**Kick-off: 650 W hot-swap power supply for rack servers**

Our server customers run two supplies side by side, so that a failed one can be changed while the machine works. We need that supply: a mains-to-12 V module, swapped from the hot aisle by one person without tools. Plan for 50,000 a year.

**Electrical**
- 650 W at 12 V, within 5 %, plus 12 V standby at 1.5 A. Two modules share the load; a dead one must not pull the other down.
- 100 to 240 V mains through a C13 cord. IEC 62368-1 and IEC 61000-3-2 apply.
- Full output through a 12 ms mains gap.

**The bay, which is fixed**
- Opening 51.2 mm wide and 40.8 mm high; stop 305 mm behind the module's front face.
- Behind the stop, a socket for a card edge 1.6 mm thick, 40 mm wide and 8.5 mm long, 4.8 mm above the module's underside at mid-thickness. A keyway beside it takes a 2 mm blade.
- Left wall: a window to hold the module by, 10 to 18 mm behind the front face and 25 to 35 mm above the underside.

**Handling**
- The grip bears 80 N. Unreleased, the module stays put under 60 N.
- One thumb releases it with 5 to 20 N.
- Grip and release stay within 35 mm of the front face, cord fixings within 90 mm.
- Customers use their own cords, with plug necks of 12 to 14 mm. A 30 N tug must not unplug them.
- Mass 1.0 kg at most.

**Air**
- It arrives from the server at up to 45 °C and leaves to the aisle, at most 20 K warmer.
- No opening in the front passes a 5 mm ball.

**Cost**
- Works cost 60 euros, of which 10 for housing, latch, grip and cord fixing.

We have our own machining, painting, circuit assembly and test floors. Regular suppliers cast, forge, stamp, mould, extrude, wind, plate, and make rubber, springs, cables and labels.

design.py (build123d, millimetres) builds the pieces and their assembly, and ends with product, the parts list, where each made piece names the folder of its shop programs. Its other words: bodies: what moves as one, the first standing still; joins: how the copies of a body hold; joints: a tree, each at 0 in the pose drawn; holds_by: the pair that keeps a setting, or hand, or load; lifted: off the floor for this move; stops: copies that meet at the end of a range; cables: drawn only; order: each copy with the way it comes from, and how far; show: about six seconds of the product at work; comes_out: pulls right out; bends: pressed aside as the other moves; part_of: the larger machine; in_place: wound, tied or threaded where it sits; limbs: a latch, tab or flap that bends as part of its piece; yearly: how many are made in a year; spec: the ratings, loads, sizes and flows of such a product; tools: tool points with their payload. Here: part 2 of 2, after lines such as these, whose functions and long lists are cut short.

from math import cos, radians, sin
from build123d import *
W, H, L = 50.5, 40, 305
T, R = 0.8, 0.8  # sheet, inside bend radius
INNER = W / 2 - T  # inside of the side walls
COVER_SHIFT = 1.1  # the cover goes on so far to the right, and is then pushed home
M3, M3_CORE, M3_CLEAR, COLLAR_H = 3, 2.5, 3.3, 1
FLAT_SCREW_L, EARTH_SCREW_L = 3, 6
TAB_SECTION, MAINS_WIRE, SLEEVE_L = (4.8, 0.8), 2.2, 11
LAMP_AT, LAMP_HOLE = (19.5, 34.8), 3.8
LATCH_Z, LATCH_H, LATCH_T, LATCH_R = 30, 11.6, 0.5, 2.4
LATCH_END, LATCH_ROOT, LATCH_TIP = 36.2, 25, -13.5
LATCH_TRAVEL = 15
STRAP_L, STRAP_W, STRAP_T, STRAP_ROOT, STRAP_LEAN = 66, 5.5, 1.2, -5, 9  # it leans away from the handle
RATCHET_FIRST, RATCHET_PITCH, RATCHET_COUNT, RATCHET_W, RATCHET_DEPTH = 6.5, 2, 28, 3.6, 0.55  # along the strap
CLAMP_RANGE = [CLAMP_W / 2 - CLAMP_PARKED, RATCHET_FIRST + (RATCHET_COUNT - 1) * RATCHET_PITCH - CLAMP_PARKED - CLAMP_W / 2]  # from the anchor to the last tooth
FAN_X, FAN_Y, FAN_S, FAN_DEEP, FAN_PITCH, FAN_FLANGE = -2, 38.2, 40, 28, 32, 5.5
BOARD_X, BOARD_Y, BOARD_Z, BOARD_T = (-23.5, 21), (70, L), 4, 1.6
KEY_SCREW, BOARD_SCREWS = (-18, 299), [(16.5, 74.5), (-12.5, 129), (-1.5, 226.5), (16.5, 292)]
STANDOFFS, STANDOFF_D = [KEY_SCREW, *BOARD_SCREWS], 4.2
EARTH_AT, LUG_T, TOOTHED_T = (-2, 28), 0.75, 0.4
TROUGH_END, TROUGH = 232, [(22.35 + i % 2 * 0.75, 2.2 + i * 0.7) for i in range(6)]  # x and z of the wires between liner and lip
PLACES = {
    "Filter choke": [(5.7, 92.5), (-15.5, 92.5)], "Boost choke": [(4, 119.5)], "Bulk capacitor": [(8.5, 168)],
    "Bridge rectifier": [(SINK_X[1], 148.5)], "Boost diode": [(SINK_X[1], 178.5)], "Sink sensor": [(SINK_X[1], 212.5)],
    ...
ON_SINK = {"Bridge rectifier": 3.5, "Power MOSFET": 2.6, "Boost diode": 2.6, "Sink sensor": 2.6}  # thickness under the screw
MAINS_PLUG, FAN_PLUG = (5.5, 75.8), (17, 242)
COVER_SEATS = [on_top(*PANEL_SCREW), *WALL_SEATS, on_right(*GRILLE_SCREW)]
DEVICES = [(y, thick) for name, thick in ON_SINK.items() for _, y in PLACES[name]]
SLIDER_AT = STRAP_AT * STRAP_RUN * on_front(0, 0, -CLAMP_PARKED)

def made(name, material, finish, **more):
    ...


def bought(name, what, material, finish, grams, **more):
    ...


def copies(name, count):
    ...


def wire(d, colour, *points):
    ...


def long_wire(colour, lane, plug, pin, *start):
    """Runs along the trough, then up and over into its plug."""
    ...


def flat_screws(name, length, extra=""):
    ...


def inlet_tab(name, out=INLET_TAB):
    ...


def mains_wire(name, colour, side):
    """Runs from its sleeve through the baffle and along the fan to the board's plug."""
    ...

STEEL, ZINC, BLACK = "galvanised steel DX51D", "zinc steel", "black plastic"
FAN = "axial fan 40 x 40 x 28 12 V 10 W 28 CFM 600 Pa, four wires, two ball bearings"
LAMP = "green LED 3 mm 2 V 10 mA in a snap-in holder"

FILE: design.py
SOLDERED = [f"{name}-{i + 1}" for name, places in PLACES.items() for i in range(len(places))]
X, Y, Z, BACK_X, BACK_Y, BACK_Z = [1, 0, 0], [0, 1, 0], [0, 0, 1], [-1, 0, 0], [0, -1, 0], [0, 0, -1]

product = {
    "name": "650 W hot-swap server power supply",
    "yearly": 50000,
    "part_of": "rack server",
    "pieces": {
        **made("Base", STEEL, ZINC), **made("Cover", STEEL, ZINC), **made("Front panel", STEEL, ZINC),

        **made("Fan bracket", STEEL, ZINC), **made("Latch guard", STEEL, ZINC),
        **made("Handle", "aluminium 6063-T6", "aluminium"),
        **made("Latch spring", "stainless spring steel 301", "stainless steel", flexible=True), **made("Latch catch", "stainless steel 304", "stainless steel"),
        **made("Thumb tab", "PC-ABS V0", BLACK), **made("Guide key", "PC-ABS V0", BLACK),
        **made("Retainer strap", "PA6 V0", BLACK, flexible=True), **made("Cord clamp", "PA6 V0", BLACK, flexible=True),
        **made("Main board", "FR4", "green plastic"), **made("Control card", "FR4", "green plastic"),
        **made("Heat sink", "aluminium 6063-T6", "aluminium"),
        **made("Lower liner", "PC V0", BLACK, flexible=True), **made("Upper liner", "PC V0", BLACK, flexible=True),
        **made("Fan baffle", "PC V0", BLACK, flexible=True),
        **bought("Mains inlet", "IEC appliance inlet C14, 10 A 250 V, snap-in, 0.8 mm panel", "PA6 V0", BLACK, 11),
        **bought("Tab sleeve", "adhesive-lined heat-shrink sleeve 6, 600 V", "polyolefin", "black rubber", 0.1, flexible=True),
        **bought("Fan frame", FAN, "PBT-GF30 V0", BLACK, 30), **bought("Fan rotor", FAN, "PBT-GF30 V0", BLACK, 19),
        **bought("Lamp holder", LAMP, "PA6 V0", BLACK, 0.1), **bought("Status LED", LAMP, "epoxy", "#5c6b5c plastic", 0.2),
        **bought("Filter choke", "common-mode choke 2 x 4 mH 8 A", "ferrite and copper", "copper", 18),
        **bought("Boost choke", "PFC choke on a 27 mm powder ring, 600 uH at no load and 250 uH at 9 A", "iron powder and copper", "copper", 65),
        # losses at 230 V; at 100 V the heat sink (170 cm2, 1.8 K/W) takes 24 W and reaches about 90 C
        **bought("Bridge rectifier", "bridge rectifier GBU 25 A 600 V, loss 6 W", "epoxy", BLACK, 4),
        **bought("Power MOSFET", "MOSFET 600 V 60 mOhm TO-220F, loss 3 W", "epoxy", BLACK, 2),
        **bought("Boost diode", "silicon-carbide diode 600 V 6 A TO-220F, loss 2.5 W", "epoxy", BLACK, 2),
        **bought("Sink sensor", "screw-on NTC thermistor 10k, insulated", "epoxy", BLACK, 1),
        **bought("Bulk capacitor", "electrolytic capacitor 470 uF 450 V 105 C, 25 x 50", "aluminium", "#2a2320 plastic", 42),
        **bought("Silicone bed", "neutral-cure silicone adhesive, UL 94 V0", "silicone", "white rubber", 0.3),
        **bought("Main transformer", "transformer PQ32/25, 16 : 1 + 1, primary 100 uH with 15 uH of leakage, 12 V 54 A, loss 5 W, reinforced insulation", "ferrite and copper", "#d9b92b plastic", 100),
        **bought("Standby transformer", "flyback transformer EE16, 12 V 1.5 A and 15 V 100 mA, reinforced insulation", "ferrite and copper", "#d9b92b plastic", 10),
        **bought("Card header", "right-angle pin header 2.0, 17 ways, one left out", "brass", BLACK, 1),
        **bought("Lamp socket", "wire-to-board socket and plug, JST PH, 2 ways", "PA6 V0", "white plastic", 0.2),
        **bought("Solder pin", "knurled solder pin 2 x 5, tinned", "brass", "tin", 0.15),
        **bought("Earth lug", "bare crimp ring terminal M3, 0.5-1.5 mm2", "copper, tinned", "tin", 0.4),
        **bought("Toothed washer", "toothed lock washer M3, DIN 6797 A", "spring steel", ZINC, 0.05),
        **bought("Standoff", "self-clinching standoff M3 x 4 for thin sheet, through thread", "steel", ZINC, 0.3,
                 threads=[{"male": False, "d": M3, "pitch": 0.5, "from": [0, 0, BOARD_Z], "to": [0, 0, 0]}]),
        **bought("Latch rivet", "tubular rivet 2 x 0.3 x 3, countersunk", "steel", "blackened steel", 0.03, set=True),
        **bought("Panel rivet", "tubular rivet 3 x 0.5 x 4, countersunk", "steel", "blackened steel", 0.12, set=True),
        **flat_screws("Cover screw", FLAT_SCREW_L, ", with locking patch"), **flat_screws("Bracket screw", FLAT_SCREW_L, ", with locking patch"),
        **flat_screws("Earth screw", EARTH_SCREW_L),
        # these are ordered with a locking patch
        **{f"{name} screw": {"bought": f"ISO7045 M3x{length}"} for name, length in (("Board", 5), ("Key", 8), ("Handle", 6), ("Device", 8), ("Fan", 32))},
        "Earth nut": {"bought": "ISO4032 M3"}, "Key washer": {"bought": "ISO7089 M3"}, "Board pad": {"bought": "FOOT 8x3"},
    },
    "bodies": {"case": [], "rotor": ["Fan rotor-1"], "clamp": ["Cord clamp-1"]},
    "joins": [
        *[[copy, "Base-1", "press"] for copy in copies("Standoff", len(STANDOFFS))],  # clinched: a hexagon head sinks into the sheet
        *[[copy, "Mains inlet-1", "glue"] for copy in copies("Tab sleeve", 2)],
        *[[copy, "Heat sink-1", "press"] for copy in copies("Solder pin", 2)],
        *[[copy, "Main board-1", "solder"] for copy in SOLDERED],
        ["Card header-1", "Control card-1", "solder"],
        ["Thumb tab-1", "Latch spring-1", "overmould"], ["Latch catch-1", "Latch spring-1", "weld"],
        ["Upper liner-1", "Cover-1", "glue"], ["Fan baffle-1", "Fan frame-1", "glue"],
        *[["Silicone bed-1", copy, "glue"] for copy in ("Main board-1", "Bulk capacitor-1")],
        *[[copy, "Main board-1", "glue"] for copy in ("Boost choke-1", "Main transformer-1", "Board pad-1")],
        *[[copy, "Front panel-1", "snap"] for copy in ("Mains inlet-1", "Lamp holder-1", "Retainer strap-1")],
    ],

    "joints": [
        {"name": "fan", "type": "hinge", "on": "case", "moves": "rotor", "at": [FAN_X, FAN_Y, H / 2], "axis": Y},
        {"name": "clamp", "type": "slide", "on": "case", "moves": "clamp", "at": list(SLIDER_AT.position), "axis": list(SLIDER_AT.z_axis.direction), "range": CLAMP_RANGE,
         "comes_out": True, "holds_by": ["Cord clamp-1", "Retainer strap-1"], "lifted": True},
    ],
    "bends": [["Cord clamp-1", "Retainer strap-1"]],  # the pawl rides over the teeth
    "limbs": [{"name": "latch", "of": "Latch spring-1", "box": [[-4, LATCH_TIP - 1, -LATCH_H], [2, LATCH_ROOT, LATCH_H]],
               "at": [LATCH_T / 2 - INNER, LATCH_ROOT, LATCH_Z], "axis": Z, "range": [0, LATCH_TRAVEL], "with": ["Thumb tab-1", "Latch catch-1"]}],
    "stops": [{"joint": "latch", "at": LATCH_TRAVEL, "between": ["Thumb tab-1", "Handle-1"]}],
    "cables": [  # live, neutral and earth; the fan's four wires; the lamp's two
        mains_wire("live", "brown", -1), mains_wire("neutral", "blue", 1),
        wire(MAINS_WIRE, "green", (inlet_tab("earth"), Y), ([17, 29, 11], BACK_Z), ([EARTH_AT[0] + 9, EARTH_AT[1], T + TOOTHED_T + 1.65], BACK_X)),
        *[long_wire(colour, n, FAN_PLUG, n - 1.5, ([FAN_X + FAN_S / 2, FAN_Y + 1 + n * 1.1, 6], X)) for n, colour in enumerate(("black", "red", "yellow", "blue"))],
        *[long_wire(colour, 4 + n, PLACES["Lamp socket"][0], n - 0.5, ([LAMP_AT[0] + (n - 0.5) * 2.54, 8, LAMP_AT[1]], Y), ([TROUGH[4 + n][0], 19 + n, H / 2], BACK_Z), ([TROUGH[4 + n][0], 26, TROUGH[4 + n][1]], Y))
          for n, colour in enumerate(("black", "white"))],
    ],
    "order": [
        {"put": ["Base-1"]},
        {"put": copies("Standoff", len(STANDOFFS)), "from": BACK_Z, "travel": 6},
        {"group": "front", "steps": [
            {"put": ["Front panel-1"]},
            {"put": ["Latch guard-1"], "from": Y, "travel": 25},
            {"put": ["Handle-1"], "from": BACK_Y, "travel": 20},
            {"put": copies("Handle screw", 2), "from": Y, "travel": 20}]},
        {"put": ["@front"], "from": BACK_Y, "travel": 15},
        {"put": ["Panel rivet-1"], "from": BACK_X, "travel": 5},
        {"put": ["Panel rivet-2", "Panel rivet-3"], "from": BACK_Z, "travel": 5},
        {"group": "latch", "steps": [
            {"put": ["Latch spring-1"]},
            {"put": ["Latch catch-1"], "from": X, "travel": 5},
            {"put": ["Thumb tab-1"], "from": BACK_Y, "travel": 8}]},  # the tab is moulded round the leaf
        {"put": ["@latch"], "path": [[3.2, 0, 0], [0, 0, -1.15], [0, -45, 0]]},
        {"put": copies("Latch rivet", 2), "from": BACK_X, "travel": 5},
        {"group": "inlet", "steps": [{"put": ["Mains inlet-1"]}, {"put": copies("Tab sleeve", 2), "from": Y, "travel": 10}]},
        {"put": ["@inlet"], "from": BACK_Y, "travel": 30},
        {"put": ["Lamp holder-1", "Status LED-1"], "from": BACK_Y, "travel": 12},
        {"put": ["Earth screw-1"], "from": BACK_Z, "travel": 8},
        *[{"put": [copy], "from": Z, "travel": 40} for copy in ("Toothed washer-1", "Earth lug-1", "Toothed washer-2", "Earth nut-1")],
        {"group": "fan", "steps": [
            {"put": ["Fan bracket-1"]},
            {"put": ["Fan frame-1", "Fan rotor-1"], "from": Y, "travel": 30},
            {"put": copies("Fan screw", 2), "from": Y, "travel": 35}]},
        {"put": ["@fan"], "path": [[0, 0, 0.9], [2.5, 0, 0], [0, 0, 45]]},
        {"put": copies("Bracket screw", 2), "from": BACK_X, "travel": 6},
        {"put": ["Fan baffle-1"], "path": [[0, -1, 0], [0, 0, 45]]},
        {"put": ["Lower liner-1"], "path": [[0, 0, 3.4], [0, 240, 0]]},  # the film bows under the ledge
        {"group": "sink", "steps": [
            {"put": ["Heat sink-1"]},
            {"put": copies("Solder pin", 2), "from": BACK_Z, "travel": 6},
            {"put": [copy for copy in SOLDERED if copy.rpartition("-")[0] in ON_SINK], "from": X, "travel": 10},
            {"put": copies("Device screw", len(DEVICES)), "from": X, "travel": 12}]},
        {"group": "card", "steps": [{"put": ["Control card-1"]}, {"put": ["Card header-1"], "from": X, "travel": 8}]},
        {"group": "board", "steps": [
            {"put": ["Main board-1"]},
            {"put": [copy for copy in SOLDERED if copy.rpartition("-")[0] not in (*ON_SINK, "Card header", "Solder pin")], "from": Z, "travel": 40},
            {"put": ["Silicone bed-1"], "in_place": "poured"},
            {"put": ["@sink"], "from": Z, "travel": 35},
            {"put": ["@card"], "from": Z, "travel": 35},
            {"put": ["Board pad-1"], "from": BACK_Z, "travel": 5}]},
        {"put": ["@board"], "path": [[0, 0, 20], [9.5, 0, 0], [0, 0, 25]]},  # lowered beside the ledge, moved under it, and set down
        {"put": ["Guide key-1"], "from": Y, "travel": 15},
        {"put": ["Key washer-1"], "from": Z, "travel": 40},
        {"put": [*copies("Board screw", len(BOARD_SCREWS)), "Key screw-1"], "from": Z, "travel": 40},
        {"group": "cover", "steps": [{"put": ["Cover-1"]}, {"put": ["Upper liner-1"], "from": BACK_Z, "travel": 45}]},
        {"put": ["@cover"], "path": [[COVER_SHIFT, 0, 0], [0, 0, 45]]},
        {"put": copies("Cover screw", 3), "from": Z, "travel": 6},
        {"put": copies("Cover screw", len(COVER_SEATS))[3:], "from": X, "travel": 6},
        {"group": "retainer", "steps": [{"put": ["Retainer strap-1"]}, {"put": ["Cord clamp-1"], "from": list(SLIDER_AT.z_axis.direction), "travel": STRAP_L}]},
        {"put": ["@retainer"], "from": BACK_Y, "travel": 40},
    ],

    "show": [{"light": True, "seconds": 0.5}, {"move": {"fan": 720}, "seconds": 2.2, "steady": True}, {"light": False, "seconds": 0.5},
             {"move": {"latch": LATCH_TRAVEL}, "seconds": 0.9}, {"move": {"latch": 0}, "seconds": 0.5}, {"move": {"clamp": 12 * RATCHET_PITCH}, "seconds": 1.4}],
    "spec": {
        "volts": 230, "watts": 650, "grams": 850,  # it takes 100 to 240 V
        "mates": [["Mains inlet-1", "C14"], ["Fan frame-1", "fan 40"]],
        "swap": {"pull": BACK_Y, "grip": "Handle-1", "release": "latch", "tools": False},
        "air": {"in": Y, "watts": 65, "rise": 15},
        "loads": [{"on": "Handle-1", "newtons": 80, "way": BACK_Y}, {"joint": "latch", "newtons": 60}],
        "live": {"Heat sink-1": 230},
    },
}
